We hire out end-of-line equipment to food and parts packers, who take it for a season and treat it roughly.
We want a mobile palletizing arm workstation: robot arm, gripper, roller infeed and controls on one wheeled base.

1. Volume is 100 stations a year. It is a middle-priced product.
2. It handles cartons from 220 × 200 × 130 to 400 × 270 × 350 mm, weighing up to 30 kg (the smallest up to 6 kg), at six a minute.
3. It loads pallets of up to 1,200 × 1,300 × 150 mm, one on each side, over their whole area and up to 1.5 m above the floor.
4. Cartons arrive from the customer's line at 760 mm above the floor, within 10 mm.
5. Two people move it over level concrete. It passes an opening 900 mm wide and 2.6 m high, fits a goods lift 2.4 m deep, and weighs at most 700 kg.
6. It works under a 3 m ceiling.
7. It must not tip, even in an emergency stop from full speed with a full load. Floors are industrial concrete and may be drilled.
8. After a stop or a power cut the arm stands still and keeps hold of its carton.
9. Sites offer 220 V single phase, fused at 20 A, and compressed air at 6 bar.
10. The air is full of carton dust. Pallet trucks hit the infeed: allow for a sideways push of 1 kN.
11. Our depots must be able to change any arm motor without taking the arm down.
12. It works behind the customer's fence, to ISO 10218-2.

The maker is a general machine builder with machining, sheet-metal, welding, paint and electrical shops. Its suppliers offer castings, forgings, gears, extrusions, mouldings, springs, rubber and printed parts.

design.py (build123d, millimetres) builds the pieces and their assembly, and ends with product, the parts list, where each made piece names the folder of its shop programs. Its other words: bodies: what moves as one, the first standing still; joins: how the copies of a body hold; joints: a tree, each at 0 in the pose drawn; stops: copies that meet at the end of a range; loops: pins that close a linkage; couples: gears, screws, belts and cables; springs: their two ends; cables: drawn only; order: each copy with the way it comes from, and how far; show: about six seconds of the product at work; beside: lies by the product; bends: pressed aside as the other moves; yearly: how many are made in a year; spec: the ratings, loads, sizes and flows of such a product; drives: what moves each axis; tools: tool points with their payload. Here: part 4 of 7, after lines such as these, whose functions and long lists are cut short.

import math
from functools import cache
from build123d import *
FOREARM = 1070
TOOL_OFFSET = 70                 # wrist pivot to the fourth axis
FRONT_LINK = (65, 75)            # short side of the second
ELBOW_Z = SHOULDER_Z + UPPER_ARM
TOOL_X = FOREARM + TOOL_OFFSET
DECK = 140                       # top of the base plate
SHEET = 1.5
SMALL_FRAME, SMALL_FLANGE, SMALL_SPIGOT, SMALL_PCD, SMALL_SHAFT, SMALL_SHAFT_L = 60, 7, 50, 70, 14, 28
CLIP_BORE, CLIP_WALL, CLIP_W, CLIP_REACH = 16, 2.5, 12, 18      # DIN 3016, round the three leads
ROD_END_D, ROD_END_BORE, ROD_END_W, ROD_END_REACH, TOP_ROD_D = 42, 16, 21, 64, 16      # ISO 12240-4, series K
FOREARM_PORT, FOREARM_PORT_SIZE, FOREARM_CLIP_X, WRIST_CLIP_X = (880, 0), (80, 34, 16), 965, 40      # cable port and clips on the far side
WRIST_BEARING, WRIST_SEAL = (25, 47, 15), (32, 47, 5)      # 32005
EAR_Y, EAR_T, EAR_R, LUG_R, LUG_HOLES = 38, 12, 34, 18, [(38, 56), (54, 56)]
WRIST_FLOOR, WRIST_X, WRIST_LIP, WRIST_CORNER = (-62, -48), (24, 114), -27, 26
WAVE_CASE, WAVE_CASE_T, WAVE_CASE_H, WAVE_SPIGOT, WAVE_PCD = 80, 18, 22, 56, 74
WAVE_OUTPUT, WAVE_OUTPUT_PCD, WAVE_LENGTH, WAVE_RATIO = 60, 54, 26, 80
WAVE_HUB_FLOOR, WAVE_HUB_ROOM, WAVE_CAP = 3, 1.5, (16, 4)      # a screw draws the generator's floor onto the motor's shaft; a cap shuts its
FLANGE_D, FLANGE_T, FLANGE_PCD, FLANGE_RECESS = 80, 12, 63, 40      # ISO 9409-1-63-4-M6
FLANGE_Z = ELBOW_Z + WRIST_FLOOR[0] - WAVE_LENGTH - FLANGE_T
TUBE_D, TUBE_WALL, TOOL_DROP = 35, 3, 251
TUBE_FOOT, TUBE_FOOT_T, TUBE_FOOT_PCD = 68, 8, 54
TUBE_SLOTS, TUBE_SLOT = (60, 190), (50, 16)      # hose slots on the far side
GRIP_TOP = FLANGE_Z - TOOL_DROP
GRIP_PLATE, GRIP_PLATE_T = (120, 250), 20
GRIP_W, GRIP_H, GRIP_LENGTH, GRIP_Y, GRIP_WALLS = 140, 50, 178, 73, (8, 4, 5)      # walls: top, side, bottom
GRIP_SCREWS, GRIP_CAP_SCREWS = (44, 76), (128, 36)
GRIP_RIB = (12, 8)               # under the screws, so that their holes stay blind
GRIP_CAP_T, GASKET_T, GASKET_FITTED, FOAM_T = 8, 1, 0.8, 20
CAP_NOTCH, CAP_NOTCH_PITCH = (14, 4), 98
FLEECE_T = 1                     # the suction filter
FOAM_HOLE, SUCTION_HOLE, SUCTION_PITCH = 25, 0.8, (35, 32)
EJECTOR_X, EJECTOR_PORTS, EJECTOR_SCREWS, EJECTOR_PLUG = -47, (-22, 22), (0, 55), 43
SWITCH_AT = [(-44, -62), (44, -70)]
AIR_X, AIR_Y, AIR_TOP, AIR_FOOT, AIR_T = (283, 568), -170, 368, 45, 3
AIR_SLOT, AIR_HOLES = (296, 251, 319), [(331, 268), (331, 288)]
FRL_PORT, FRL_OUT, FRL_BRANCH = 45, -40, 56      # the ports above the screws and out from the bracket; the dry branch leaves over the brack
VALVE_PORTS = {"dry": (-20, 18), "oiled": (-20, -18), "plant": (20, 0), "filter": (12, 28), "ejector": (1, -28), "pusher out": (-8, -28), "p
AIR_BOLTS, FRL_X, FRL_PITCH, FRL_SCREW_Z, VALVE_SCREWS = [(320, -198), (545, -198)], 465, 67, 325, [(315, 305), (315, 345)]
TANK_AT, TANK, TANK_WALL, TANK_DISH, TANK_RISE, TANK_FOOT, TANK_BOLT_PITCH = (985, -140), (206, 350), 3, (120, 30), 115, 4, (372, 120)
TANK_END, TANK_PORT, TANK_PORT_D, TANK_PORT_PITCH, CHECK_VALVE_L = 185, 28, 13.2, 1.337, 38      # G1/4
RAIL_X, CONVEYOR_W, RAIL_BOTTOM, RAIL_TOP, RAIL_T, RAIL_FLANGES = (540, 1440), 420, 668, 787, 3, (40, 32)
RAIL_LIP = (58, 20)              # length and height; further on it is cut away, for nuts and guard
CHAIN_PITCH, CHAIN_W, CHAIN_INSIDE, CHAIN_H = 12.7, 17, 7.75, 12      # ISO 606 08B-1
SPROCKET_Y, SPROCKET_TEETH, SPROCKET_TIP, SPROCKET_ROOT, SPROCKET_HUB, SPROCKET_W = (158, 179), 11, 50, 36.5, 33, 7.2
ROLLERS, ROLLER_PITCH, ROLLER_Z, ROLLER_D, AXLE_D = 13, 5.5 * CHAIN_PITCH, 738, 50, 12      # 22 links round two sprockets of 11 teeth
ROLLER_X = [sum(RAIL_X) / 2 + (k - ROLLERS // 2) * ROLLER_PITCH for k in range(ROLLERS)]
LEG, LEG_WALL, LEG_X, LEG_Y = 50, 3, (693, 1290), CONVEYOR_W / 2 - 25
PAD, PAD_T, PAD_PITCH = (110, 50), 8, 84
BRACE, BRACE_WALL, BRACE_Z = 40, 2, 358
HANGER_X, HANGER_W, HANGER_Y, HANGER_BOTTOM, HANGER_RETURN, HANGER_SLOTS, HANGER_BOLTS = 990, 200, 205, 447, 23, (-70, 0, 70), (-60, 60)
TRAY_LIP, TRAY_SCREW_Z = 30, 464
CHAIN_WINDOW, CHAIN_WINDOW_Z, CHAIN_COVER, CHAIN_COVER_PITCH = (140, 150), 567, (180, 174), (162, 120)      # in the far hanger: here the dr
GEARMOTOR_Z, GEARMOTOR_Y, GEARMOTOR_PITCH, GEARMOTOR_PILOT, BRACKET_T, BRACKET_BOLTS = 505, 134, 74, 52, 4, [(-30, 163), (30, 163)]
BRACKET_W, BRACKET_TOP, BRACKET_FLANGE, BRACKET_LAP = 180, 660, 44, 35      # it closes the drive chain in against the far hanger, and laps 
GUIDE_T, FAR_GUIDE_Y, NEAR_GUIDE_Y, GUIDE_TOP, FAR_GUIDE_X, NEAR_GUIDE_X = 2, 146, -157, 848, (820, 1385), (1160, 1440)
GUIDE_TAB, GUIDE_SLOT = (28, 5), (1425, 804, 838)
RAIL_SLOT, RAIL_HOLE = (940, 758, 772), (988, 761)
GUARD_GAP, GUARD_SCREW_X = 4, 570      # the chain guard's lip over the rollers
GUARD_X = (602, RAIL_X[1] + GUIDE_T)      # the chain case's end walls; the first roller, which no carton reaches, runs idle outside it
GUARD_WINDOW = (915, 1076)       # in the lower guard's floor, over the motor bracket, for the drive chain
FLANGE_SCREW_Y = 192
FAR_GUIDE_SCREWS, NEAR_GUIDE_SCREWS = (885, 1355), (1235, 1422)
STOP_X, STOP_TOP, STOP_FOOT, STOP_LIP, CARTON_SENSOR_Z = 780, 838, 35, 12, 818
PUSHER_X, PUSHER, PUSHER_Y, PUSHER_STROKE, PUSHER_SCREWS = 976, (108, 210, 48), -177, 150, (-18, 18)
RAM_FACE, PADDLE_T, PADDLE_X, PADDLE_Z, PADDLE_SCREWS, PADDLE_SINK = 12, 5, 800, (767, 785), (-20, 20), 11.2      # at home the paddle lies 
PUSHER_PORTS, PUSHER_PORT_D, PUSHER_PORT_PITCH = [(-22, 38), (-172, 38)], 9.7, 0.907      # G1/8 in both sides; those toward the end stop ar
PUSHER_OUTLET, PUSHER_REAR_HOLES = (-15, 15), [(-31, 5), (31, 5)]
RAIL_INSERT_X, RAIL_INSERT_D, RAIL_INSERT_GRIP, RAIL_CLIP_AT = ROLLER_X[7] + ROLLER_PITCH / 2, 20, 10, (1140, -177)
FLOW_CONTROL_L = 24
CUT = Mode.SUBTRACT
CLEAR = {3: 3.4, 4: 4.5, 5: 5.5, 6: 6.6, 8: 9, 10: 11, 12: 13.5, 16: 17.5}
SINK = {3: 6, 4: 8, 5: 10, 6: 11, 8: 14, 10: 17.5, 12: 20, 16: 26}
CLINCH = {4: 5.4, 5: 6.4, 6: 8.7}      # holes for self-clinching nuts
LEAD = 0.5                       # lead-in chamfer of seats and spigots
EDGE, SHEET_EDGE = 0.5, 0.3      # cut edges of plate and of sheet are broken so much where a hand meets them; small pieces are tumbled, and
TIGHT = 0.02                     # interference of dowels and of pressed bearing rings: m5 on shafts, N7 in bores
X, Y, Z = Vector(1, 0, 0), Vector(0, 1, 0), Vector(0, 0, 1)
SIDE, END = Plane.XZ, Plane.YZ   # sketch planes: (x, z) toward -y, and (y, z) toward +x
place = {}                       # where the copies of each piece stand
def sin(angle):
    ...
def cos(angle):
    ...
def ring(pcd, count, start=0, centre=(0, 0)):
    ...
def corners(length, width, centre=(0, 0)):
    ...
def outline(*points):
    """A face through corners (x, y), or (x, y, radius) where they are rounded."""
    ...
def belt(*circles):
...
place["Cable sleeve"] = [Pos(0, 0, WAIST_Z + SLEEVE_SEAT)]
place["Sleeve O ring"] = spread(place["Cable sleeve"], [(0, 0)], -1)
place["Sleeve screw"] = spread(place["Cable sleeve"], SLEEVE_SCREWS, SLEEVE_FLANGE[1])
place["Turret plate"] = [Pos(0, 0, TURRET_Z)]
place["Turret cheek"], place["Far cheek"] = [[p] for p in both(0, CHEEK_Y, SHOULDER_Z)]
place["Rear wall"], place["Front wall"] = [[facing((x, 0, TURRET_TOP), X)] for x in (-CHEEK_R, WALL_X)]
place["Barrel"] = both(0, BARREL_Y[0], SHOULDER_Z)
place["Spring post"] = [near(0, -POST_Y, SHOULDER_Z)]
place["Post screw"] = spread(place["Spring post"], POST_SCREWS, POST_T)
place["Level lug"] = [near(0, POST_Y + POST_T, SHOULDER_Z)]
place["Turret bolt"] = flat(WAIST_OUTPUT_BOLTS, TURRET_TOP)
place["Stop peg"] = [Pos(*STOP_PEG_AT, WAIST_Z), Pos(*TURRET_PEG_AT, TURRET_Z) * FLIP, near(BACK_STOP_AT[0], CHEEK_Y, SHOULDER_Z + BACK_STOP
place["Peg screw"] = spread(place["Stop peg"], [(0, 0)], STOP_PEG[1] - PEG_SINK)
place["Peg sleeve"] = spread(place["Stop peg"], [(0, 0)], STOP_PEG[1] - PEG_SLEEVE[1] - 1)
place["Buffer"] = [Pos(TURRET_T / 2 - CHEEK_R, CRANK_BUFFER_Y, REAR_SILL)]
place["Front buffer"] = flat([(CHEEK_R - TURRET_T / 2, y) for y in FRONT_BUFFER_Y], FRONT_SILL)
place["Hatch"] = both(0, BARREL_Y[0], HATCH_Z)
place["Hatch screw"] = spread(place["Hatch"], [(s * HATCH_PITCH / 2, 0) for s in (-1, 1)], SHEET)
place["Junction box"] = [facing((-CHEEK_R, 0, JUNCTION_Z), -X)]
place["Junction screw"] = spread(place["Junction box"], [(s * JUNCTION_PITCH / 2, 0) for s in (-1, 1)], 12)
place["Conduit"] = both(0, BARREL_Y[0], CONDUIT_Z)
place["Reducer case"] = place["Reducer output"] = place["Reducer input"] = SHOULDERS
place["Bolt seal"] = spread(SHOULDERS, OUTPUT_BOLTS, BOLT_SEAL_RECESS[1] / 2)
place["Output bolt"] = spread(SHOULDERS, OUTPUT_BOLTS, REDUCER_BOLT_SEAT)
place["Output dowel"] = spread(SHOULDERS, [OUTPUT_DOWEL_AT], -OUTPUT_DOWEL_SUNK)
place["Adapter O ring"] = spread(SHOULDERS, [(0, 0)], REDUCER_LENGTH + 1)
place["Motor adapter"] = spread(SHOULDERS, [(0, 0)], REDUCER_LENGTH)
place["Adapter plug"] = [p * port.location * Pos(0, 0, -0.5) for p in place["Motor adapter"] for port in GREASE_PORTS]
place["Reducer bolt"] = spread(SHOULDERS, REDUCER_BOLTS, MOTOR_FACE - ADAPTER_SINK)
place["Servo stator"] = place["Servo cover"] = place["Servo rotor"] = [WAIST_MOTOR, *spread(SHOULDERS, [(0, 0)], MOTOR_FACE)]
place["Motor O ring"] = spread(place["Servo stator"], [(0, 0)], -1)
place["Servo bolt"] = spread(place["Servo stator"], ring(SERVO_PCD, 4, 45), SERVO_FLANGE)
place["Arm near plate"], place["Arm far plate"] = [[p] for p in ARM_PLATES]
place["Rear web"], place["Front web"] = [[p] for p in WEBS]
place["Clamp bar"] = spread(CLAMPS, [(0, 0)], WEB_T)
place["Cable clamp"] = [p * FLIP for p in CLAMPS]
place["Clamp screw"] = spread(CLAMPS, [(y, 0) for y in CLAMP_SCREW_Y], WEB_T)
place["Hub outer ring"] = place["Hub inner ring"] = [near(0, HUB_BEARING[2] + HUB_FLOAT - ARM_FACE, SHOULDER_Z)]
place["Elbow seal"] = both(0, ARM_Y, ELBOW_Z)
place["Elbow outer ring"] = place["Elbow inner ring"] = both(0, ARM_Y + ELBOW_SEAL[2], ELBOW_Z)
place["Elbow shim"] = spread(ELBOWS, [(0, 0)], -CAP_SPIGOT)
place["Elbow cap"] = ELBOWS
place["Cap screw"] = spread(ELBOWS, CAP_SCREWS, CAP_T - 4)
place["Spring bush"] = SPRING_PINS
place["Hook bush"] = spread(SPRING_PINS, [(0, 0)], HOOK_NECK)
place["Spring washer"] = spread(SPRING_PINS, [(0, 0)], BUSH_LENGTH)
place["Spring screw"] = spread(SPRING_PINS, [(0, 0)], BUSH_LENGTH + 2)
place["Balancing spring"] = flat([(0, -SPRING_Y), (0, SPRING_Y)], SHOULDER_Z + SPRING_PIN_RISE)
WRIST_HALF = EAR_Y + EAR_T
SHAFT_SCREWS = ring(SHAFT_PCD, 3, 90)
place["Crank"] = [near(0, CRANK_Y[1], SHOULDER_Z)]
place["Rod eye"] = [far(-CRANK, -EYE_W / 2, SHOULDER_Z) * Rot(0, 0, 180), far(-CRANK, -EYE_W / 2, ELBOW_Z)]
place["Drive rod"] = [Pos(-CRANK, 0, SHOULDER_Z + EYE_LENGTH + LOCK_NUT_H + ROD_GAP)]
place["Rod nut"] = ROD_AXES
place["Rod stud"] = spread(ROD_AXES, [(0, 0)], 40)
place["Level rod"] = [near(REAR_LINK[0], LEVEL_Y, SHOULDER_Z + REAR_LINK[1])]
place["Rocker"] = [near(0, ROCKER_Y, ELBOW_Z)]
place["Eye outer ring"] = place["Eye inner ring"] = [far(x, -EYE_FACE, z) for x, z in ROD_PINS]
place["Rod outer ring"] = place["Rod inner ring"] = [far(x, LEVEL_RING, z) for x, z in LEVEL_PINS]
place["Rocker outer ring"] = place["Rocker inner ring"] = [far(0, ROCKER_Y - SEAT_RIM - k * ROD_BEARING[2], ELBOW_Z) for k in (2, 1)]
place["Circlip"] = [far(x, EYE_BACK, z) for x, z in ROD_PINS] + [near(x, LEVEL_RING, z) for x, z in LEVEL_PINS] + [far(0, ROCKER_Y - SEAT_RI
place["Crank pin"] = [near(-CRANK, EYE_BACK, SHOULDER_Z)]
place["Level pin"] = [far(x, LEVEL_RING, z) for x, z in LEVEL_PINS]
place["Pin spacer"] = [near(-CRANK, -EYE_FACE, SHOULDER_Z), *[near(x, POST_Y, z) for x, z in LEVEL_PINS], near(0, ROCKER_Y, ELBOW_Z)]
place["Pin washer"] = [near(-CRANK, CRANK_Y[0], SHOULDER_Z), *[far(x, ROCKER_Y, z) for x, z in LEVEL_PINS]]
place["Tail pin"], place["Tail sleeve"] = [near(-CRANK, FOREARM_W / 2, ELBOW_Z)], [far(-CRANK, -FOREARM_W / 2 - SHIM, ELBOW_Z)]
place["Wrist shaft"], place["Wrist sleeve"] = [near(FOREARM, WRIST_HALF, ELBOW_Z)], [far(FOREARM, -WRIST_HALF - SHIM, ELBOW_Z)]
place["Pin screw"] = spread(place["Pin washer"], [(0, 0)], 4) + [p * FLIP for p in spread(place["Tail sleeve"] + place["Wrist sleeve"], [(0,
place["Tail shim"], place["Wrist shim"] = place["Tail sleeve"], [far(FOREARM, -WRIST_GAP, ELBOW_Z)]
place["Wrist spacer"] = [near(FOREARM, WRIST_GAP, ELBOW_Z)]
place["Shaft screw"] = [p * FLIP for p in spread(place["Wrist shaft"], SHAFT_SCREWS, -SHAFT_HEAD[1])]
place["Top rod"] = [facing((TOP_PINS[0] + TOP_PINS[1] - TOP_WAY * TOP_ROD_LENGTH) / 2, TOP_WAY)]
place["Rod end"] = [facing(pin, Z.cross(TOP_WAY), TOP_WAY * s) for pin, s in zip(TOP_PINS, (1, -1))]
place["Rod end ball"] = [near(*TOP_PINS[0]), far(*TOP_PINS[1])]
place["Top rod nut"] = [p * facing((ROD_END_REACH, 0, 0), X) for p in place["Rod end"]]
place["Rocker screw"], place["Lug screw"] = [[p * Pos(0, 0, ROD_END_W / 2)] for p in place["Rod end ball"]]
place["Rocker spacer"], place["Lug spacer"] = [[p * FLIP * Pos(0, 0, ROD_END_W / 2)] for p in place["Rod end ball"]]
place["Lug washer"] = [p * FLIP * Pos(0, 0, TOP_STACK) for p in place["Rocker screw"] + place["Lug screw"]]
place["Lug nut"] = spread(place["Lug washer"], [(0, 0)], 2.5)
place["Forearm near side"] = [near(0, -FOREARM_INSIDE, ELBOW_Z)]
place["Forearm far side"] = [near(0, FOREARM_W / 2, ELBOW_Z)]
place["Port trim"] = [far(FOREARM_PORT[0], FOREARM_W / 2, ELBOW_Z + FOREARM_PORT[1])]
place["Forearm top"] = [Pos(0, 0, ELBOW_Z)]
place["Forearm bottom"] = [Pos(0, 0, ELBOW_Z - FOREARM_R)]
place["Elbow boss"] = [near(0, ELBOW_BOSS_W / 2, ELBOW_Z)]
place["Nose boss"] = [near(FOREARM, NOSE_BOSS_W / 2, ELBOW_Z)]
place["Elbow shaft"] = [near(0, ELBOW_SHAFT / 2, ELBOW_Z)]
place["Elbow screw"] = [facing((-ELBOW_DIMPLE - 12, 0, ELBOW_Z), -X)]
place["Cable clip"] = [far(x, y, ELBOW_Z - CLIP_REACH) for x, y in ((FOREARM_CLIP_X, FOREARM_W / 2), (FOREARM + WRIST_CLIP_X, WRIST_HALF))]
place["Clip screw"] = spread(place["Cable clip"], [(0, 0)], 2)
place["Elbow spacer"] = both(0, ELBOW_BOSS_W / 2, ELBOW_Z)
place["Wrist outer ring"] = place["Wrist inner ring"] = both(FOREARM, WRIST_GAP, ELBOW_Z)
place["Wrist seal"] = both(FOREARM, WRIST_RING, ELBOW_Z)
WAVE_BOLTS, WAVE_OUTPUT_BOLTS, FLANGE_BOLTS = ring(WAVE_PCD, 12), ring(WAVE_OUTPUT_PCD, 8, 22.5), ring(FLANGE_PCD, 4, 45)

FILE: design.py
FLANGE_DOWEL = (FLANGE_PCD / 2, 0)
SHAFT_TIP = WRIST_FLOOR[1] - WRIST_FLOOR[0] - SMALL_SHAFT_L      # from the reducer's mounting face
WAVE_HUB_END = SHAFT_TIP - WAVE_HUB_FLOOR


def ear_outline(lug):
    bottom, front = WRIST_FLOOR[0], WRIST_X[1]
    crest = [(102, WRIST_LIP + 16, -16), (*FRONT_LINK, LUG_R)] if lug else [(74, WRIST_LIP + 16, -16)]
    return belt((0, 0, EAR_R), (WRIST_X[0] + 4, bottom + 12, 12), (front - 6, bottom + 6, 6), (front - 6, WRIST_LIP - 6, 6), *crest)


def floor_outline():
    (bottom, floor), (rear, front) = WRIST_FLOOR, WRIST_X
    return outline((rear + 4, bottom), (front, bottom, 6), (front, floor), (rear - 4, floor), (rear - 4, bottom + 4))


def wrist_plan():
    """The housing from above: its front is rounded about the motor."""
    return outline((-EAR_R - 20, -WRIST_HALF), (WRIST_X[1], -WRIST_HALF, WRIST_CORNER), (WRIST_X[1], WRIST_HALF, WRIST_CORNER), (-EAR_R - 20, WRIST_HALF))


def make_wrist_housing():
    """The wrist pivot is the origin."""
    (bottom, floor), tool = WRIST_FLOOR, (TOOL_OFFSET, 0)
    with BuildPart() as housing:
        pad(ear_outline(False), EAR_Y, WRIST_HALF, SIDE)
        pad(ear_outline(True), -WRIST_HALF, -EAR_Y, SIDE)
        pad(floor_outline(), -EAR_Y, EAR_Y, SIDE)
        pad(wrist_plan(), bottom, FRONT_LINK[1] + LUG_R, mode=Mode.INTERSECT)
        hole(WRIST_SEAL[0], -WRIST_HALF, WRIST_HALF, on=SIDE)
        hole(ROD_END_BORE, -WRIST_HALF, -EAR_Y, [FRONT_LINK], SIDE)
        hole(CLEAR[5], -WRIST_HALF, -EAR_Y, LUG_HOLES, SIDE)
        hole(4, -WRIST_HALF, -EAR_Y, SHAFT_SCREWS, SIDE)
        hole(5, -WRIST_HALF, -EAR_Y, [(WRIST_CLIP_X, -CLIP_REACH)], SIDE)
        hole(SMALL_SPIGOT, bottom, floor, [tool])
        seat(WAVE_SPIGOT, bottom, bottom + 6, tool)
        tapped(3, bottom, bottom + 9, ring(WAVE_PCD, 12, 0, tool))
        hole(5, bottom, floor, ring(SMALL_PCD, 4, 45, tool))
    return housing.part


def make_wave_case():
    """The mounting face is z = 0, and the output lies below."""
    bore, neck = WAVE_OUTPUT + 0.1, WAVE_PCD - 6
    with BuildPart() as case:
        turned((40.1, 5), (WAVE_SPIGOT - 0.03, 5, LEAD), (WAVE_SPIGOT - 0.03, 0), (WAVE_CASE, 0), (WAVE_CASE, -WAVE_CASE_T, 0.3), (neck, -WAVE_CASE_T), (neck, -WAVE_CASE_H, 1), (bore, -WAVE_CASE_H),
               (bore, -17), (bore + 6, -17), (bore + 6, -10), (40.1, -10))
        hole(CLEAR[3], -WAVE_CASE_T, 0, WAVE_BOLTS)
    return case.part


def make_wave_output():
    floor = WAVE_HUB_END - WAVE_HUB_ROOM
    with BuildPart() as output:
        turned((0, -WAVE_LENGTH), (WAVE_OUTPUT - 0.02, -WAVE_LENGTH, LEAD), (WAVE_OUTPUT - 0.02, -17), (WAVE_OUTPUT + 6, -17), (WAVE_OUTPUT + 6, -10), (40, -10), (40, 4), (38.1, 4), (38.1, floor), (0, floor))
        seat(WAVE_CAP[0], -WAVE_LENGTH, floor)
        tapped(3, -WAVE_LENGTH, 8 - WAVE_LENGTH, WAVE_OUTPUT_BOLTS)
    return output.part


def make_wave_generator():
    with BuildPart() as generator:
        turned((CLEAR[5], WAVE_HUB_END), (26, WAVE_HUB_END), (26, -4), (38, -4), (38, 4), (26, 4), (26, 8), (SMALL_SHAFT, 8, LEAD), (SMALL_SHAFT, SHAFT_TIP), (CLEAR[5], SHAFT_TIP))
        block(0, 9.3, -2.5, 2.5, SHAFT_TIP + 1, 8, CUT)
    return generator.part


def make_wave_cap():
    outside, width = WAVE_CAP
    with BuildPart() as cap:
        turned((0, 0), (outside, 0), (outside, width, LEAD), (outside - 3, width), (outside - 3, 1.5), (0, 1.5))
    return cap.part


def make_tool_flange():
    """ISO 9409-1-63-4-M6; its face is z = 0."""
    with BuildPart() as flange:
        turned((10, 7), (FLANGE_RECESS, 7), (FLANGE_RECESS, 0, LEAD), (FLANGE_D, 0, LEAD), (FLANGE_D, FLANGE_T + 2, LEAD), (WAVE_OUTPUT, FLANGE_T + 2, LEAD), (WAVE_OUTPUT, FLANGE_T), (10, FLANGE_T))
        hole(CLEAR[3], 0, FLANGE_T, WAVE_OUTPUT_BOLTS)
        hole(SINK[3], 0, FLANGE_T / 2, WAVE_OUTPUT_BOLTS)
        hole(6, 0, FLANGE_T + 2, FLANGE_BOLTS)
        hole(6 - TIGHT, 0, FLANGE_T + 2, [FLANGE_DOWEL])
    return flange.part


def make_tube_head():
    with BuildPart() as head:
        turned((TUBE_D + 0.2, -9, LEAD), (FLANGE_D, -9, LEAD), (FLANGE_D, 0, LEAD), (FLANGE_RECESS - 0.04, 0), (FLANGE_RECESS - 0.04, 1.8, LEAD), (TUBE_D + 0.2, 1.8))
        hole(CLEAR[6], -9, 0, FLANGE_BOLTS)
        hole(6, -9, 0, [FLANGE_DOWEL])
    return head.part


def make_tube_foot():
    with BuildPart() as foot:
        turned((TUBE_D - 2 * TUBE_WALL, 0), (TUBE_FOOT, 0, LEAD), (TUBE_FOOT, TUBE_FOOT_T, LEAD), (TUBE_D + 0.2, TUBE_FOOT_T, LEAD), (TUBE_D + 0.2, 3), (TUBE_D - 2 * TUBE_WALL, 3))
        hole(CLEAR[6], 0, TUBE_FOOT_T, ring(TUBE_FOOT_PCD, 4, 45))
    return foot.part


TUBE_LENGTH = TOOL_DROP - 5


def tube_slot(z, grow=0):
    reach = (TUBE_SLOT[0] - TUBE_SLOT[1]) / 2
    return slot(0, z - reach, z + reach, TUBE_SLOT[1] + 2 * grow)


def make_slot_trim():
    """Lines a slot of the tool tube, and laps its wall inside and out."""
    bore, half = TUBE_D - 2 * TUBE_WALL, TUBE_SLOT[0]
    with BuildPart() as wall:
        sleeve(bore, TUBE_D, -half, half)
        pad(tube_slot(0), -TUBE_D, 0, SIDE, CUT)
    with BuildPart() as trim:
        sleeve(bore - 2, TUBE_D + 2, -half, half)
        pad(tube_slot(0, 2), -TUBE_D, 0, SIDE, Mode.INTERSECT)
        pad(tube_slot(0, -1), -TUBE_D, 0, SIDE, CUT)
        add(wall.part, mode=CUT)
    return trim.part


def make_tool_tube():
    with BuildPart() as tube:
        sleeve(TUBE_D - 2 * TUBE_WALL, TUBE_D, 0, TUBE_LENGTH)
        for z in TUBE_SLOTS:
            pad(tube_slot(z), -TUBE_D, 0, SIDE, CUT)
    return tube.part


GRIP_BOLTS = [p for s in (-1, 1) for p in corners(2 * GRIP_SCREWS[0], GRIP_SCREWS[1], (0, s * GRIP_Y))]
GRIP_PORTS = [(EJECTOR_X, y) for y in EJECTOR_PORTS] + SWITCH_AT
SUCTION_AT = [(i * SUCTION_PITCH[0], (j - 1.5) * SUCTION_PITCH[1]) for i in range(-2, 3) for j in range(4)]


def make_gripper_plate():
    with BuildPart() as plate:
        pad(panel(*GRIP_PLATE, 6), 0, GRIP_PLATE_T)
        tapped(6, GRIP_PLATE_T, GRIP_PLATE_T - 14, ring(TUBE_FOOT_PCD, 4, 45))
        tapped(4, GRIP_PLATE_T, GRIP_PLATE_T - 11, [(EJECTOR_X, y) for y in EJECTOR_SCREWS])
        hole(CLEAR[5], 0, GRIP_PLATE_T, GRIP_BOLTS)
        hole(SINK[5], GRIP_PLATE_T - 6, GRIP_PLATE_T, GRIP_BOLTS)
        hole(8.5, 0, GRIP_PLATE_T, GRIP_PORTS[:2])
        hole(8, 0, GRIP_PLATE_T, SWITCH_AT)
        hole(14, 0, 1.5, GRIP_PORTS)      # O-ring recesses
        hole(14, GRIP_PLATE_T - 1.5, GRIP_PLATE_T, GRIP_PORTS[:2])
    return plate.part


def gripper_section():
    """The extrusion's outer and inner outline: x across, y up."""
    w, (top, side, bottom), lug = GRIP_W / 2, GRIP_WALLS, 12
    flank = [(w, 0, 1), (w, 22), (w - 1.5, 24), (w - 1.5, 32), (w, 34), (w, GRIP_H, 3)]
    room = [(w - lug, bottom, 1), (w - lug, lug, 2), (w - side, lug, 1), (w - side, GRIP_H - lug, 1), (w - lug, GRIP_H - lug, 2), (w - lug, GRIP_H - top, 1)]
    outside, inside, low = (GRIP_SCREWS[1] + GRIP_RIB[0]) / 2, (GRIP_SCREWS[1] - GRIP_RIB[0]) / 2, GRIP_H - top - GRIP_RIB[1]
    room += [(outside, GRIP_H - top, 1), (outside, low, 2), (inside, low, 2), (inside, GRIP_H - top, 1)]
    return [outline(*half, *[(-p[0], *p[1:]) for p in half[::-1]]) for half in (flank, room)]


CAP_HOLES = corners(*GRIP_CAP_SCREWS, (0, GRIP_H / 2))

def gripper_body(side):
    """A vacuum chamber, with restrictor holes below and its ports on top."""
    outer, inner = gripper_section()
    lid = GRIP_H - GRIP_WALLS[0]
    with BuildPart() as body:
        pad(outer, -GRIP_LENGTH / 2, GRIP_LENGTH / 2, END)
        pad(inner, -GRIP_LENGTH / 2, GRIP_LENGTH / 2, END, CUT)
        hole(SUCTION_HOLE, 0, GRIP_WALLS[2], SUCTION_AT)
        tapped(5, GRIP_H, GRIP_H - 10, corners(2 * GRIP_SCREWS[0], GRIP_SCREWS[1]))
        hole(8.5, lid, GRIP_H, [(x, y - side * GRIP_Y) for x, y in GRIP_PORTS if y * side > 0])
        for s in (-1, 1):
            tapped(4, s * GRIP_LENGTH / 2, s * (GRIP_LENGTH / 2 - 13), CAP_HOLES, END)
    return body.part


def make_gripper_near_body():
    return gripper_body(-1)


def make_gripper_far_body():
    return gripper_body(1)


def make_gripper_cap():
    with BuildPart() as cap:
        pad(oblong(-GRIP_W / 2, GRIP_W / 2, 0, GRIP_H, 3), 0, GRIP_CAP_T)
        hole(CLEAR[4], 0, GRIP_CAP_T, CAP_HOLES)
        for s in (-1, 1):
            pad(panel(CAP_NOTCH[0], 2 * CAP_NOTCH[1], 2, (s * CAP_NOTCH_PITCH / 2, GRIP_H)), 0, GRIP_CAP_T, mode=CUT)
    return cap.part


def make_gripper_gasket():
    with BuildPart() as gasket:
        pad(oblong(-GRIP_W / 2, GRIP_W / 2, 0, GRIP_H, 3), 0, GASKET_T)
        pad(oblong(14 - GRIP_W / 2, GRIP_W / 2 - 14, 6, GRIP_H - 9, 3), 0, GASKET_T, mode=CUT)
        hole(CLEAR[4], 0, GASKET_T, CAP_HOLES)
    return gasket.part


def foam_outline():
    return panel(GRIP_LENGTH + 2 * (GASKET_FITTED + GRIP_CAP_T), GRIP_W, 3)


def make_suction_filter():
    """A polyester fleece of 30 micron over all cells, which keeps the cartons' dust from restrictors and ejector. The glue soaks it tight between the cells;
    it is brushed off from below, and renewed with the foam."""
    with BuildPart() as fleece:
        pad(foam_outline(), 0, FLEECE_T)
    return fleece.part


def make_foam():
    with BuildPart() as foam:
        pad(foam_outline(), 0, FOAM_T)
        hole(FOAM_HOLE, 0, FOAM_T, SUCTION_AT)
    return foam.part


def make_ejector():
    """Multi-stage ejector with its silencer; two suction ports below, the air plug on top."""
    with BuildPart() as ejector:
        pad(oblong(-10, 10, -34, 62, 2), 0, 20)
        boss(19, -108, -62, [(0, 10)], SIDE)
        hole(CLEAR[4], 0, 20, [(0, y) for y in EJECTOR_SCREWS])
        hole(8.5, 0, 12, [(0, y) for y in EJECTOR_PORTS])
        boss(13, 20, 28, [(0, EJECTOR_PLUG)])
    return ejector.part


def make_vacuum_switch():
    with BuildPart() as switch:
        turned((3, -9), (8, -9, LEAD), (8, 0), (3, 0))
        pad(hexagon(13), 0, 20)
        block(-7, 7, -7, 7, 20, 38)
        pad(panel(30, 30, 3, (0, 29)), 7, 32, END)
    return switch.part


WAVE = Pos(TOOL_X, 0, ELBOW_Z + WRIST_FLOOR[0])
TOOL = Pos(TOOL_X, 0, FLANGE_Z)
GRIP = Pos(TOOL_X, 0, GRIP_TOP - GRIP_PLATE_T)
GRIP_ENDS = [p * facing((s * GRIP_LENGTH / 2, 0, 0), X * s, Y * s) for p in [GRIP * Pos(0, y, -GRIP_H) for y in (-GRIP_Y, GRIP_Y)] for s in (-1, 1)]
GRIP_UNDER = GRIP_TOP - GRIP_PLATE_T - GRIP_H
FOAM_Z = GRIP_UNDER - FLEECE_T - FOAM_T
place["Wrist housing"] = [Pos(FOREARM, 0, ELBOW_Z)]
place["Wrist stator"] = place["Wrist rotor"] = [Pos(TOOL_X, 0, ELBOW_Z + WRIST_FLOOR[1])]
place["Wrist motor screw"] = spread(place["Wrist stator"], ring(SMALL_PCD, 4, 45), SMALL_FLANGE)
place["Wave case"] = place["Wave output"] = place["Wave generator"] = [WAVE]
place["Wave screw"] = [p * FLIP for p in spread([WAVE], WAVE_BOLTS, -WAVE_CASE_T)]
place["Generator screw"], place["Wave cap"] = [WAVE * Pos(0, 0, WAVE_HUB_END) * FLIP], [WAVE * Pos(0, 0, -WAVE_LENGTH)]
place["Tool flange"] = place["Tube head"] = [TOOL]
place["Flange screw"] = [p * FLIP for p in spread([TOOL], WAVE_OUTPUT_BOLTS, FLANGE_T / 2)]
place["Flange dowel"] = spread([TOOL], [FLANGE_DOWEL], -7)
place["Tube screw"] = [p * FLIP for p in spread([TOOL], FLANGE_BOLTS, -9)] + spread([GRIP], ring(TUBE_FOOT_PCD, 4, 45), GRIP_PLATE_T + TUBE_FOOT_T)
place["Tool tube"] = [Pos(TOOL_X, 0, GRIP_TOP + 3)]
place["Slot trim"] = [place["Tool tube"][0] * Pos(0, 0, z) for z in TUBE_SLOTS]
place["Tube foot"] = [Pos(TOOL_X, 0, GRIP_TOP)]
place["Gripper plate"] = [GRIP]
place["Gripper screw"] = spread([GRIP], GRIP_BOLTS, GRIP_PLATE_T - 6)
place["Port O ring"] = spread([GRIP], GRIP_PORTS, 0.75) + spread([GRIP], GRIP_PORTS[:2], GRIP_PLATE_T - 0.75)
place["Gripper near body"], place["Gripper far body"] = [[GRIP * Pos(0, y, -GRIP_H)] for y in (-GRIP_Y, GRIP_Y)]
place["Gripper gasket"] = GRIP_ENDS
place["Gripper cap"] = spread(GRIP_ENDS, [(0, 0)], GASKET_FITTED)
place["Gripper cap screw"] = spread(GRIP_ENDS, CAP_HOLES, GASKET_FITTED + GRIP_CAP_T)
place["Foam"] = flat([(TOOL_X, -GRIP_Y), (TOOL_X, GRIP_Y)], FOAM_Z)
place["Suction filter"] = spread(place["Foam"], [(0, 0)], FOAM_T)
place["Ejector"] = spread([GRIP], [(EJECTOR_X, 0)], GRIP_PLATE_T)
place["Ejector screw"] = spread(place["Ejector"], [(0, y) for y in EJECTOR_SCREWS], 20)
place["Vacuum switch"] = [p * Rot(0, 0, turn) for p, turn in zip(spread([GRIP], SWITCH_AT, GRIP_PLATE_T), (-90, 0))]


# ================================================================ air unit
FRL_SCREWS = [(FRL_X + s * FRL_PITCH / 2, FRL_SCREW_Z) for s in (-1, 1)]


def make_air_bracket():
    with BuildPart() as bracket:
        pad(strip([(AIR_Y - AIR_FOOT, 0), (AIR_Y + AIR_T, 0), (AIR_Y + AIR_T, AIR_TOP - DECK)], AIR_T), *AIR_X, END)
        hole(CLEAR[8], 0, AIR_T, AIR_BOLTS)
        hole(CLINCH[5], -AIR_Y - AIR_T, -AIR_Y, above(FRL_SCREWS + VALVE_SCREWS, DECK), SIDE)
        hole(5, -AIR_Y - AIR_T, -AIR_Y, above(AIR_HOLES, DECK), SIDE)
        pad(slot(AIR_SLOT[0], *[z - DECK for z in AIR_SLOT[1:]], 12), -AIR_Y - AIR_T, -AIR_Y, SIDE, CUT)
    return bracket.part


def make_air_unit():
    """Filter, regulator with gauge, and lubricator; ports G3/8, and a G1/8 branch in the joiner before the lubricator. Its wall lugs lie on y = 0, their screws at z = 0."""
    port, out = FRL_PORT, FRL_OUT
    with BuildPart() as unit:
        for x in (-FRL_PITCH, 0, FRL_PITCH):
            pad(panel(54, 54, 6, (x, out)), port - 29, port + 27)
        for x in (-FRL_PITCH / 2, FRL_PITCH / 2):
            block(x - 6.5, x + 6.5, out - 22, 0, port - 22, port + 22)
            block(x - 6.5, x + 6.5, -4, 0, -10, port)
        for x in (-FRL_PITCH, FRL_PITCH):
            turned((0, -88), (30, -88), (44, -76), (44, 4), (48, 4), (48, port - 29), (0, port - 29), centre=(x, out))
        boss(9, -110, -88, [(-FRL_PITCH, out)])
        turned((0, port + 27), (14, port + 27), (14, port + 48, 3), (0, port + 48), centre=(FRL_PITCH, out))
        turned((0, -38), (32, -38, 3), (34, 2), (40, 2), (40, port - 29), (0, port - 29), centre=(0, out))
        turned((0, 27 - out), (38, 27 - out), (38, 43 - out, 2), (0, 43 - out), centre=(0, port + 8), on=SIDE)
        for s in (-1, 1):
            hole(15, s * (FRL_PITCH + 27), s * (FRL_PITCH + 15), [(out, port)], END)
        hole(8.6, 0, 8, [(FRL_PITCH / 2, FRL_BRANCH)], SIDE)
        hole(CLEAR[5], 0, 4, [(s * FRL_PITCH / 2, 0) for s in (-1, 1)], SIDE)
    return unit.part


def make_valve_block():
    """Shut-off knob, two solenoid valves and the pressure switch on a manifold with three separate galleries: plant air, dry air and oiled air.
    Without current the ejector's valve is open, so a carton stays held, and the pusher's vents both sides, so the ram stands and can be pushed by hand."""
    with BuildPart() as valves:
        pad(panel(40, 56, 2), 0, 17)
        for y in (-8.5, 8.5):
            block(-24, 42, y - 7, y + 7, 17, 44)
        boss(20, 44, 58, [(-10, 0)])
        hole(CLEAR[5], 0, 17, [(0, -20), (0, 20)])
        for name, diameter in (("plant", 11.4), ("dry", 8), ("oiled", 8)):
            x, y = VALVE_PORTS[name]
            hole(diameter, x, x - math.copysign(8, x), [(y, 9)], END)
        for name, diameter in (("filter", 8), ("ejector", 8), ("pusher out", 6), ("pusher back", 6)):
            x, y = VALVE_PORTS[name]
            hole(diameter, -y, math.copysign(4, y) - y, [(x, 9)], SIDE)
    return valves.part


def make_air_tank():
    """Lies along x on two feet, which stand on z = 0; inlet and outlet are at its rear end, the vent's port at its front end."""
    (outside, length), (dish, depth), wall, rise = TANK, TANK_DISH, TANK_WALL, TANK_RISE
    half, upper, lower = length / 2, (0, rise + TANK_PORT), (0, rise - TANK_PORT)
    with BuildPart() as tank:
        turned((0, -half), (dish, -half), (outside, depth - half), (outside, half - depth), (dish, half), (0, half), centre=(0, rise), on=END)
        for s in (-1, 1):
            pad(panel(60, 160, 0, (s * 167, 0)), 0, TANK_FOOT)
            pad(panel(4, 160, 0, (s * 139, 0)), 0, rise)
        boss(24, -TANK_END, 2 - half, [upper, lower], END)
        boss(24, half - 2, TANK_END, [lower], END)
        inside, end, bend_at = outside - 2 * wall, half - wall, half - depth - wall / 2
        turned((0, -end), (dish - 2 * wall, -end), (inside, -bend_at), (inside, bend_at), (dish - 2 * wall, end), (0, end), centre=(0, rise), on=END, mode=CUT)
        hole(TANK_PORT_D, -TANK_END, 5 - half, [upper], END)
        hole(8, -TANK_END, 5 - half, [lower], END)
        hole(TANK_PORT_D, half - 5, TANK_END, [lower], END)
        hole(CLEAR[8], 0, TANK_FOOT, corners(*TANK_BOLT_PITCH))
    return tank.part


def make_check_valve():
    """Lets air into the tank only; the hose is pushed into its end."""
    with BuildPart() as valve:
        turned((0, -10), (TANK_PORT_D, -10, LEAD), (TANK_PORT_D, 0), (0, 0))
        pad(hexagon(17), 0, 8)
        turned((0, 8), (15, 8), (15, CHECK_VALVE_L, 1), (0, CHECK_VALVE_L))
        hole(8, CHECK_VALVE_L - 10, CHECK_VALVE_L)
        hole(5, -10, CHECK_VALVE_L)
    return valve.part


def make_tank_vent():
    """A hand valve with a silencer, drawn shut."""
    with BuildPart() as vent:
        turned((0, -10), (TANK_PORT_D, -10, LEAD), (TANK_PORT_D, 0), (0, 0))
        pad(hexagon(17), 0, 30)
        boss(14, 30, 50)
        block(-3, 3, 0, 16, 11, 19)
        block(-6, 6, 16, 20, 8, 48)
    return vent.part


place["Air bracket"] = [Pos(0, 0, DECK)]
place["Air bracket bolt"] = flat(AIR_BOLTS, DECK + AIR_T)
place["Air unit"] = [Pos(FRL_X, AIR_Y, FRL_SCREW_Z)]
place["Air unit screw"] = [near(x, AIR_Y - 4, z) for x, z in FRL_SCREWS]
place["Air nut"] = [far(x, AIR_Y + AIR_T, z) for x, z in FRL_SCREWS] + [near(x, AIR_Y, z) for x, z in VALVE_SCREWS]
place["Valve block"] = [far(VALVE_SCREWS[0][0], AIR_Y + AIR_T, FRL_SCREW_Z)]
place["Valve screw"] = [far(x, AIR_Y + AIR_T + 17, z) for x, z in VALVE_SCREWS]
place["Air tank"] = [Pos(*TANK_AT, DECK)]
place["Tank bolt"] = flat(TANK_BOLTS, DECK + TANK_FOOT)
place["Check valve"] = [place["Air tank"][0] * facing((-TANK_END, 0, TANK_RISE + TANK_PORT), -X)]
place["Tank vent"] = [place["Air tank"][0] * facing((TANK_END, 0, TANK_RISE - TANK_PORT), X)]


# ================================================================ conveyor
RAIL_Y = CONVEYOR_W / 2
LEG_LENGTH = RAIL_BOTTOM - DECK - 2 * PAD_T
HANGER_SCREWS = [(HANGER_X + x, s * LEG_Y) for s in (-1, 1) for x in HANGER_BOLTS]
STOP_SCREW_X = STOP_X - STOP_FOOT / 2 - 3
NEAR_TOP_SCREWS = [STOP_SCREW_X, *NEAR_GUIDE_SCREWS]
FAR_TOP_SCREWS = [STOP_SCREW_X, *FAR_GUIDE_SCREWS]
GUARD_SCREWS = [(x, FLANGE_SCREW_Y) for x in (GUARD_SCREW_X, *FAR_TOP_SCREWS)]
PUSHER_BOLTS = [(PUSHER_X + x, -FLANGE_SCREW_Y) for x in PUSHER_SCREWS]
NEAR_RAIL_NUTS = [(x, -FLANGE_SCREW_Y) for x in NEAR_TOP_SCREWS] + PUSHER_BOLTS
PADDLE_HOLES = [(x, PUSHER[2] / 2) for x in PADDLE_SCREWS]


def make_leg():
    with BuildPart() as leg:
        add(box_tube(LEG, LEG, LEG_WALL, LEG_LENGTH))
        hole(6, 0, LEG / 2, [(0, 40)], SIDE)      # vent for welding
    return leg.part


def make_leg_pad():
    with BuildPart() as plate:
        pad(panel(*PAD, 3), 0, PAD_T)
        hole(CLEAR[8], 0, PAD_T, [(s * PAD_PITCH / 2, 0) for s in (-1, 1)])
    return plate.part


CROSS_BRACE, LONG_BRACE = 2 * LEG_Y - LEG, LEG_X[1] - LEG_X[0] - BRACE


def make_cross_brace():
    return box_tube(BRACE, BRACE, BRACE_WALL, CROSS_BRACE)


def make_long_brace():
    return box_tube(BRACE, BRACE, BRACE_WALL, LONG_BRACE)


def rail(side, top_hole, top_screws):
    """A side channel; its web's outer face is y = 0, its underside z = 0."""
    high, (lower, upper) = RAIL_TOP - RAIL_BOTTOM, RAIL_FLANGES
    path, lip = [(-side * lower, 0), (0, 0), (0, high), (-side * upper, high)], [(RAIL_X[0] + x, -side * lower) for x in (0, RAIL_LIP[0])]
    with BuildPart() as channel:
        pad(strip(path[::side], RAIL_T), *RAIL_X, END)
        pad(oblong(0, RAIL_LIP[0], 0, RAIL_LIP[1] - 2 * RAIL_T), 0, RAIL_T, bend(Plane.XY, *lip[::side], 90, RAIL_T))
        hole(CLEAR[6], -RAIL_T, RAIL_T, [(x, ROLLER_Z - RAIL_BOTTOM) for x in ROLLER_X], SIDE)
        for diameter, screws in ((CLEAR[8], LEG_BOLTS), (CLINCH[6], HANGER_SCREWS)):
            hole(diameter, 0, RAIL_T, [(x, y - side * RAIL_Y) for x, y in screws if y * side > 0])
        hole(top_hole, high - RAIL_T, high, [(x, y - side * RAIL_Y) for x, y in top_screws])
    return channel.part


def make_near_rail():
    with BuildPart() as channel:
        add(rail(-1, CLINCH[6], NEAR_RAIL_NUTS))
        hole(RAIL_INSERT_D, RAIL_TOP - RAIL_BOTTOM - RAIL_T, RAIL_TOP - RAIL_BOTTOM, [(RAIL_INSERT_X, RAIL_Y - FLANGE_SCREW_Y)])
        hole(5, 0, RAIL_T, above([RAIL_CLIP_AT], -RAIL_Y))
        pad(slot(RAIL_SLOT[0], *[z - RAIL_BOTTOM for z in RAIL_SLOT[1:]], 6), -RAIL_T, 0, SIDE, CUT)
        hole(6, -RAIL_T, 0, above([RAIL_HOLE], RAIL_BOTTOM), SIDE)
    return channel.part


def make_far_rail():
    return rail(1, CLEAR[6], GUARD_SCREWS)


def make_chain_guard():
    """Under the far rail's flange, over the sprockets; its top is z = 0, and its lip is slit to pass the lower guard's end wall."""
    lip = ROLLER_Z + ROLLER_D / 2 + GUARD_GAP - (RAIL_TOP - RAIL_T)
    with BuildPart() as guard:
        pad(strip([(RAIL_Y - 2 * RAIL_T, 0), (FAR_GUIDE_Y, 0), (FAR_GUIDE_Y, lip)], GUIDE_T), *RAIL_X, END)
        block(GUARD_X[0] - GUIDE_T, GUARD_X[0] + 2 * GUIDE_T, FAR_GUIDE_Y, FAR_GUIDE_Y + 3 * GUIDE_T, lip, 0, CUT)
        hole(CLINCH[6], -GUIDE_T, 0, GUARD_SCREWS)
    return guard.part

def make_lower_guard():
    """On the far rail's lower flange: a floor under the chains, a comb between the rollers, and a wall across each end, up to the chain guard."""
    floor, inset, half = RAIL_BOTTOM + RAIL_T, 2 * GUIDE_T, SPROCKET_HUB / 2 + 2
    top, wall, width = ROLLER_Z + ROLLER_D / 2 + GUARD_GAP - 2 - floor, RAIL_TOP - RAIL_T - GUIDE_T - 1 - floor, RAIL_Y - 2 * RAIL_T - FAR_GUIDE_Y
    start, end, low, comb = GUARD_X[0] + inset, GUARD_X[1] - inset, inset + 1, Plane((0, FAR_GUIDE_Y, 0), -X, Y)
    with BuildPart() as guard:
        pad(strip([(FAR_GUIDE_Y, top), (FAR_GUIDE_Y, 0), (FAR_GUIDE_Y + width, 0)], GUIDE_T), start, end, END)
        pad(oblong(0, wall - low, 0, width - inset), 0, GUIDE_T, bend(comb, (-end, top), (-end, low), 90, GUIDE_T))
        pad(oblong(top - wall, top - low, 0, width - inset), 0, GUIDE_T, bend(comb, (-start, low), (-start, top), 90, GUIDE_T))
        for x in ROLLER_X[1:]:
            pad(slot(x, ROLLER_Z - floor, top + half, 2 * half), -FAR_GUIDE_Y - GUIDE_T, -FAR_GUIDE_Y, SIDE, CUT)
        block(*GUARD_WINDOW, FAR_GUIDE_Y, RAIL_Y, 0, inset + 2, CUT)
        hole(CLEAR[8], 0, GUIDE_T, [(x, y) for x, y in LEG_BOLTS if y > 0])
    return guard.part


def sprocket(z):
    tooth, flank = 360 / SPROCKET_TEETH, ((SPROCKET_ROOT, -10), (SPROCKET_TIP, -2), (SPROCKET_TIP, 2), (SPROCKET_ROOT, 10))
    pad(outline(*[(d / 2 * cos(k * tooth + a), d / 2 * sin(k * tooth + a)) for k in range(SPROCKET_TEETH) for d, a in flank]), z - SPROCKET_W / 2, z + SPROCKET_W / 2)


def make_roller():
    """Tube, bearings and double sprocket; z is the product's y."""
    with BuildPart() as roller:
        a, b, bore = 8 - RAIL_Y, FAR_GUIDE_Y - 2, AXLE_D + 0.1
        turned((bore, a), (ROLLER_D, a, 2), (ROLLER_D, b, 2), (SPROCKET_HUB, b), (SPROCKET_HUB, SPROCKET_Y[1] + 10), (bore, SPROCKET_Y[1] + 10), (bore, b - 14), (ROLLER_D - 3, b - 14), (ROLLER_D - 3, a + 14), (bore, a + 14))
        for z in SPROCKET_Y:
            sprocket(z)
    return roller.part


def make_roller_axle():
    half, a, b = RAIL_Y - RAIL_T, 8 - RAIL_Y, SPROCKET_Y[1] + 10
    with BuildPart() as axle:
        turned((0, -half), (16, -half), (16, a), (AXLE_D, a), (AXLE_D, b), (16, b), (16, b + 4), (AXLE_D, b + 4), (AXLE_D, half), (0, half))
        for s in (-1, 1):
            tapped(6, s * half, s * (half - 14))
    return axle.part


def chain(*wheels):
    """08B roller chain round sprockets at (x, y): the teeth run between its side plates. Its links are drawn as one band."""
    loop = lambda diameter: belt(*[(x, y, diameter / 2) for x, y in wheels])
    with BuildPart() as links:
        pad(loop(SPROCKET_HUB + 2 * CHAIN_H), -CHAIN_W / 2, CHAIN_W / 2)
        pad(loop(SPROCKET_HUB), -CHAIN_W / 2, CHAIN_W / 2, mode=CUT)
        pad(loop(SPROCKET_TIP + 0.4), -CHAIN_INSIDE / 2, CHAIN_INSIDE / 2, mode=CUT)
    return links.part


def make_roller_chain():
    return chain((0, 0), (ROLLER_PITCH, 0))


def make_drive_chain():
    return chain((0, GEARMOTOR_Z - ROLLER_Z), (ROLLER_PITCH, 0), (0, 0))


def make_hanger():
    """Hangs under a rail and carries the motor tray; the outer face is z = 0, the top y = 0."""
    half, drop, inset = HANGER_W / 2 - 2 * RAIL_T, RAIL_BOTTOM - HANGER_BOTTOM, 2 * RAIL_T
    with BuildPart() as hanger:
        pad(oblong(-half, half, -drop, -inset), 0, RAIL_T)
        for a, b, leg in (((half, -drop), (half, -inset), HANGER_RETURN), ((-half, -inset), (-half, -drop), HANGER_RETURN), ((half, -inset), (-half, -inset), 35)):
            pad(oblong(0, math.dist(a, b), 0, leg - inset), 0, RAIL_T, bend(Plane.XY, a, b, 90, RAIL_T))
        hole(CLEAR[6], 0, RAIL_T, [(x, HANGER_Y - LEG_Y) for x in HANGER_BOLTS], SIDE)
        for x in HANGER_SLOTS:
            pad(belt(*[(x, TRAY_SCREW_Z - RAIL_BOTTOM + y, CLEAR[6] / 2) for y in (-6, 6)]), 0, RAIL_T, mode=CUT)
    return hanger.part


def make_far_hanger():
    middle = (0, CHAIN_WINDOW_Z - RAIL_BOTTOM)
    with BuildPart() as hanger:
        add(make_hanger())
        pad(panel(*CHAIN_WINDOW, 12, middle), 0, RAIL_T, mode=CUT)
        hole(CLINCH[5], 0, RAIL_T, corners(*CHAIN_COVER_PITCH, middle))
    return hanger.part


def make_chain_cover():
    with BuildPart() as cover:
        pad(panel(*CHAIN_COVER, 8), 0, SHEET)
        hole(CLEAR[5], 0, SHEET, corners(*CHAIN_COVER_PITCH))
    return cover.part


def make_motor_tray():
    """Lowered in the hangers' slots to tighten the chain."""
    half = HANGER_Y - RAIL_T
    with BuildPart() as tray:
        pad(strip([(-half, TRAY_LIP), (-half, 0), (half, 0), (half, TRAY_LIP)], RAIL_T), 8 - HANGER_W / 2, HANGER_W / 2 - 8, END)
        hole(CLINCH[6], -half, half, [(x, TRAY_SCREW_Z - HANGER_BOTTOM) for x in HANGER_SLOTS], SIDE)
        hole(CLINCH[6], 0, RAIL_T, BRACKET_BOLTS)
    return tray.part


TRAY_TOP = HANGER_BOTTOM + RAIL_T


def make_motor_bracket():
    """The motor's face is z = 0, the foot's underside y = 0."""
    inset = 2 * BRACKET_T
    half, top, shaft = BRACKET_W / 2 - inset, BRACKET_TOP - TRAY_TOP, (0, GEARMOTOR_Z - TRAY_TOP)
    with BuildPart() as bracket:
        pad(oblong(-half, half, inset, top + BRACKET_LAP), 0, BRACKET_T)
        for a, b in (((half, inset), (half, top)), ((-half, top), (-half, inset)), ((-half, inset), (half, inset))):
            pad(oblong(0, math.dist(a, b), 0, BRACKET_FLANGE - inset), 0, BRACKET_T, bend(Plane.XY, a, b, 90, BRACKET_T))
        hole(CLEAR[6], -BRACKET_T, 0, above(BRACKET_BOLTS, GEARMOTOR_Y), SIDE)
        hole(CLEAR[6], 0, BRACKET_T, corners(GEARMOTOR_PITCH, GEARMOTOR_PITCH, shaft))
        hole(GEARMOTOR_PILOT + 0.3, 0, BRACKET_T, [shaft])
    return bracket.part


def make_gearmotor():
    """90 frame; the gearhead's face is z = 0."""
    with BuildPart() as motor:
        pad(panel(90, 90, 8), -75, 0)
        turned((0, -235), (88, -235, 8), (88, -190), (84, -190), (84, -75), (0, -75))
        block(-25, 25, 38, 62, -160, -110)
        boss(GEARMOTOR_PILOT, 0, 3)
        turned((0, -40), (24.1, -40), (24.1, -25), (15.1, -25), (15.1, 3), (0, 3), mode=CUT)
        tapped(6, 0, -14, corners(GEARMOTOR_PITCH, GEARMOTOR_PITCH))
    return motor.part


def make_gearmotor_shaft():
    """With its sprocket."""
    mid = SPROCKET_Y[0] - GEARMOTOR_Y
    with BuildPart() as shaft:
        turned((0, -40), (24, -40), (24, -25), (15, -25), (15, mid - 8), (SPROCKET_HUB, mid - 8), (SPROCKET_HUB, mid + 14), (0, mid + 14))
        sprocket(mid)
    return shaft.part


def guide(side, face, span, screws):
    path = [(side * RAIL_Y, 0), (face, 0), (face, GUIDE_TOP - RAIL_TOP)]
    with BuildPart() as angle:
        pad(strip(path[::-side], GUIDE_T), *span, END)
        hole(CLEAR[6], 0, GUIDE_T, [(x, side * FLANGE_SCREW_Y) for x in screws])
    return angle.part


def far_guide_as_bent():
    end, top = FAR_GUIDE_X[1], GUIDE_TOP - RAIL_TOP
    with BuildPart() as angle:
        add(guide(1, FAR_GUIDE_Y, FAR_GUIDE_X, FAR_GUIDE_SCREWS))
        block(end - GUIDE_TAB[0], end, FAR_GUIDE_Y, FAR_GUIDE_Y + GUIDE_T, top, top + GUIDE_TAB[1])
    return angle.part


def make_far_guide():
    """The long edges of wall, tab and foot are broken."""
    with BuildPart() as angle:
        add(far_guide_as_bent())
        along = angle.edges().filter_by(Axis.X)
        chamfer([*along.sort_by(Axis.Z)[-4:], along.group_by(Axis.Y)[-1].sort_by(Axis.Z)[-1]], SHEET_EDGE)
    return angle.part


def make_near_guide():
    """Stands on two feet."""
    with BuildPart() as angle:
        add(guide(-1, NEAR_GUIDE_Y, NEAR_GUIDE_X, NEAR_GUIDE_SCREWS))
        block(NEAR_GUIDE_SCREWS[0] + 35, NEAR_GUIDE_SCREWS[1] - 18, -RAIL_Y, NEAR_GUIDE_Y, 0, 10, CUT)
        pad(slot(GUIDE_SLOT[0], *[z - RAIL_TOP for z in GUIDE_SLOT[1:]], 6), -NEAR_GUIDE_Y, GUIDE_T - NEAR_GUIDE_Y, SIDE, CUT)
    return angle.part


def make_end_stop():
    with BuildPart() as stop:
        pad(strip([(-STOP_FOOT, 0), (0, 0), (0, STOP_TOP - RAIL_TOP), (-STOP_LIP, STOP_TOP - RAIL_TOP)], GUIDE_T), -RAIL_Y + 5, RAIL_Y - 5, SIDE)
        hole(CLEAR[6], 0, GUIDE_T, [(STOP_SCREW_X - STOP_X, s * FLANGE_SCREW_Y) for s in (-1, 1)])
        hole(12.2, -GUIDE_T, 0, [(0, CARTON_SENSOR_Z - RAIL_TOP)], END)
    return stop.part


def make_carton_sensor():
    """A threaded barrel; its face stays behind the stop's, where no carton strikes it."""
    with BuildPart() as sensor:
        turned((0, -40), (10, -40), (10, -30), (12, -30), (12, 0, LEAD), (0, 0))
    return sensor.part


def make_pusher_body():
    """Guided cylinder, bore 25; its front face is y = 0, its underside z = 0."""
    width, length, high = PUSHER
    with BuildPart() as body:
        pad(panel(width, high, 3, (0, high / 2)), 0, length, SIDE)
        hole(12.1, 0, 32, [(0, high / 2)], SIDE)
        hole(25.1, 32, 42 + PUSHER_STROKE, [(0, high / 2)], SIDE)
        hole(16.1, 0, length - 4, [(-39, high / 2), (39, high / 2)], SIDE)
        hole(CLEAR[6], 0, high, [(x, -FLANGE_SCREW_Y - PUSHER_Y) for x in PUSHER_SCREWS])
        hole(SINK[6], high - 7, high, [(x, -FLANGE_SCREW_Y - PUSHER_Y) for x in PUSHER_SCREWS])
        hole(PUSHER_PORT_D, width / 2 - 8, width / 2, PUSHER_PORTS, END)
        hole(PUSHER_PORT_D, -width / 2, 1 - width / 2, PUSHER_PORTS, END)
        for port in PUSHER_PORTS:
            pad(hexagon(5).moved(Pos(*port)), -width / 2, 4 - width / 2, END, CUT)
        boss(8, width / 2, width / 2 + 6, [PUSHER_OUTLET], END)
        hole(5, length - 10, length, PUSHER_REAR_HOLES, SIDE)
        turned((0, length), (36, length), (36, length + 6, 2), (0, length + 6), centre=(-22, high / 2), on=SIDE)
        turned((0, length), (12, length), (12, length + 20), (16, length + 20), (16, length + 28), (0, length + 28), centre=(44, high / 2), on=SIDE)
    return body.part


def make_flow_control():
    """Throttles the air that leaves the cylinder, and is set to 300 mm/s; the hose is pushed into its end, and its needle has a lock nut."""
    with BuildPart() as control:
        turned((4, -6), (PUSHER_PORT_D, -6, LEAD), (PUSHER_PORT_D, 0), (4, 0))
        pad(hexagon(13), 0, 5)
        turned((0, 5), (12, 5), (12, FLOW_CONTROL_L, 1), (0, FLOW_CONTROL_L))
        boss(9, -18, 0, [(0, 11)], END)
        hole(6, FLOW_CONTROL_L - 8, FLOW_CONTROL_L)
        hole(4, 0, FLOW_CONTROL_L)
    return control.part


def make_pusher_ram():
    width, length, high = PUSHER
    with BuildPart() as ram:
        pad(panel(width - 2, high - 4, 3, (0, high / 2)), -RAM_FACE, -2, SIDE)
        boss(12, -2, 32 + PUSHER_STROKE, [(0, high / 2)], SIDE)
        boss(25, 32 + PUSHER_STROKE, 42 + PUSHER_STROKE, [(0, high / 2)], SIDE)
        boss(16, -2, length - 6, [(-39, high / 2), (39, high / 2)], SIDE)
        hole(5, -RAM_FACE, -2, PADDLE_HOLES, SIDE)
    return ram.part


def make_paddle():
    """Its blade runs low over the rollers, along the whole carton at the end stop; x points toward the stop."""
    half, top, tip, (low, high) = PUSHER[0] / 2 - 1, PUSHER[2] - 2, PUSHER_X - PADDLE_X, [z - RAIL_TOP for z in PADDLE_Z]
    with BuildPart() as paddle:
        pad(outline((-half, low, 3), (tip, low, 3), (tip, high, 3), (half, high, 6), (half, top, 3), (-half, top, 3)), 0, PADDLE_T)
        for centre in PADDLE_HOLES:
            turned((0, 0), (CLEAR[5], 0), (CLEAR[5], PADDLE_T - (PADDLE_SINK - CLEAR[5]) / 2), (PADDLE_SINK, PADDLE_T), (0, PADDLE_T), centre=centre, mode=CUT)
    return paddle.part


DRIVEN = ROLLERS // 2            # the drive chain runs round this roller and the next
place["Leg"] = flat(LEG_AT, DECK + PAD_T)
place["Leg pad"] = flat(LEG_AT, DECK) + flat(LEG_AT, RAIL_BOTTOM - PAD_T)
place["Cross brace"] = [near(x, CROSS_BRACE / 2, BRACE_Z) for x in LEG_X]
place["Long brace"] = [facing((LEG_X[0] + BRACE / 2, 0, BRACE_Z), X)]
place["Leg bolt"] = flat(LEG_BOLTS, DECK + PAD_T)
place["Near rail"], place["Far rail"] = [[Pos(0, s * RAIL_Y, RAIL_BOTTOM)] for s in (-1, 1)]
place["Rail bolt"] = flat(LEG_BOLTS, RAIL_BOTTOM - PAD_T, -Z)
place["Rail nut"] = flat([(x, y) for x, y in LEG_BOLTS if y < 0], RAIL_BOTTOM + RAIL_T)

place["Guard weld nut"] = flat([(x, y) for x, y in LEG_BOLTS if y > 0], RAIL_BOTTOM + RAIL_T + GUIDE_T)
place["Lower guard"] = [Pos(0, 0, RAIL_BOTTOM + RAIL_T)]
place["Hanger bolt"], place["Hanger nut"] = flat(HANGER_SCREWS, RAIL_BOTTOM - RAIL_T, -Z), flat(HANGER_SCREWS, RAIL_BOTTOM + RAIL_T)
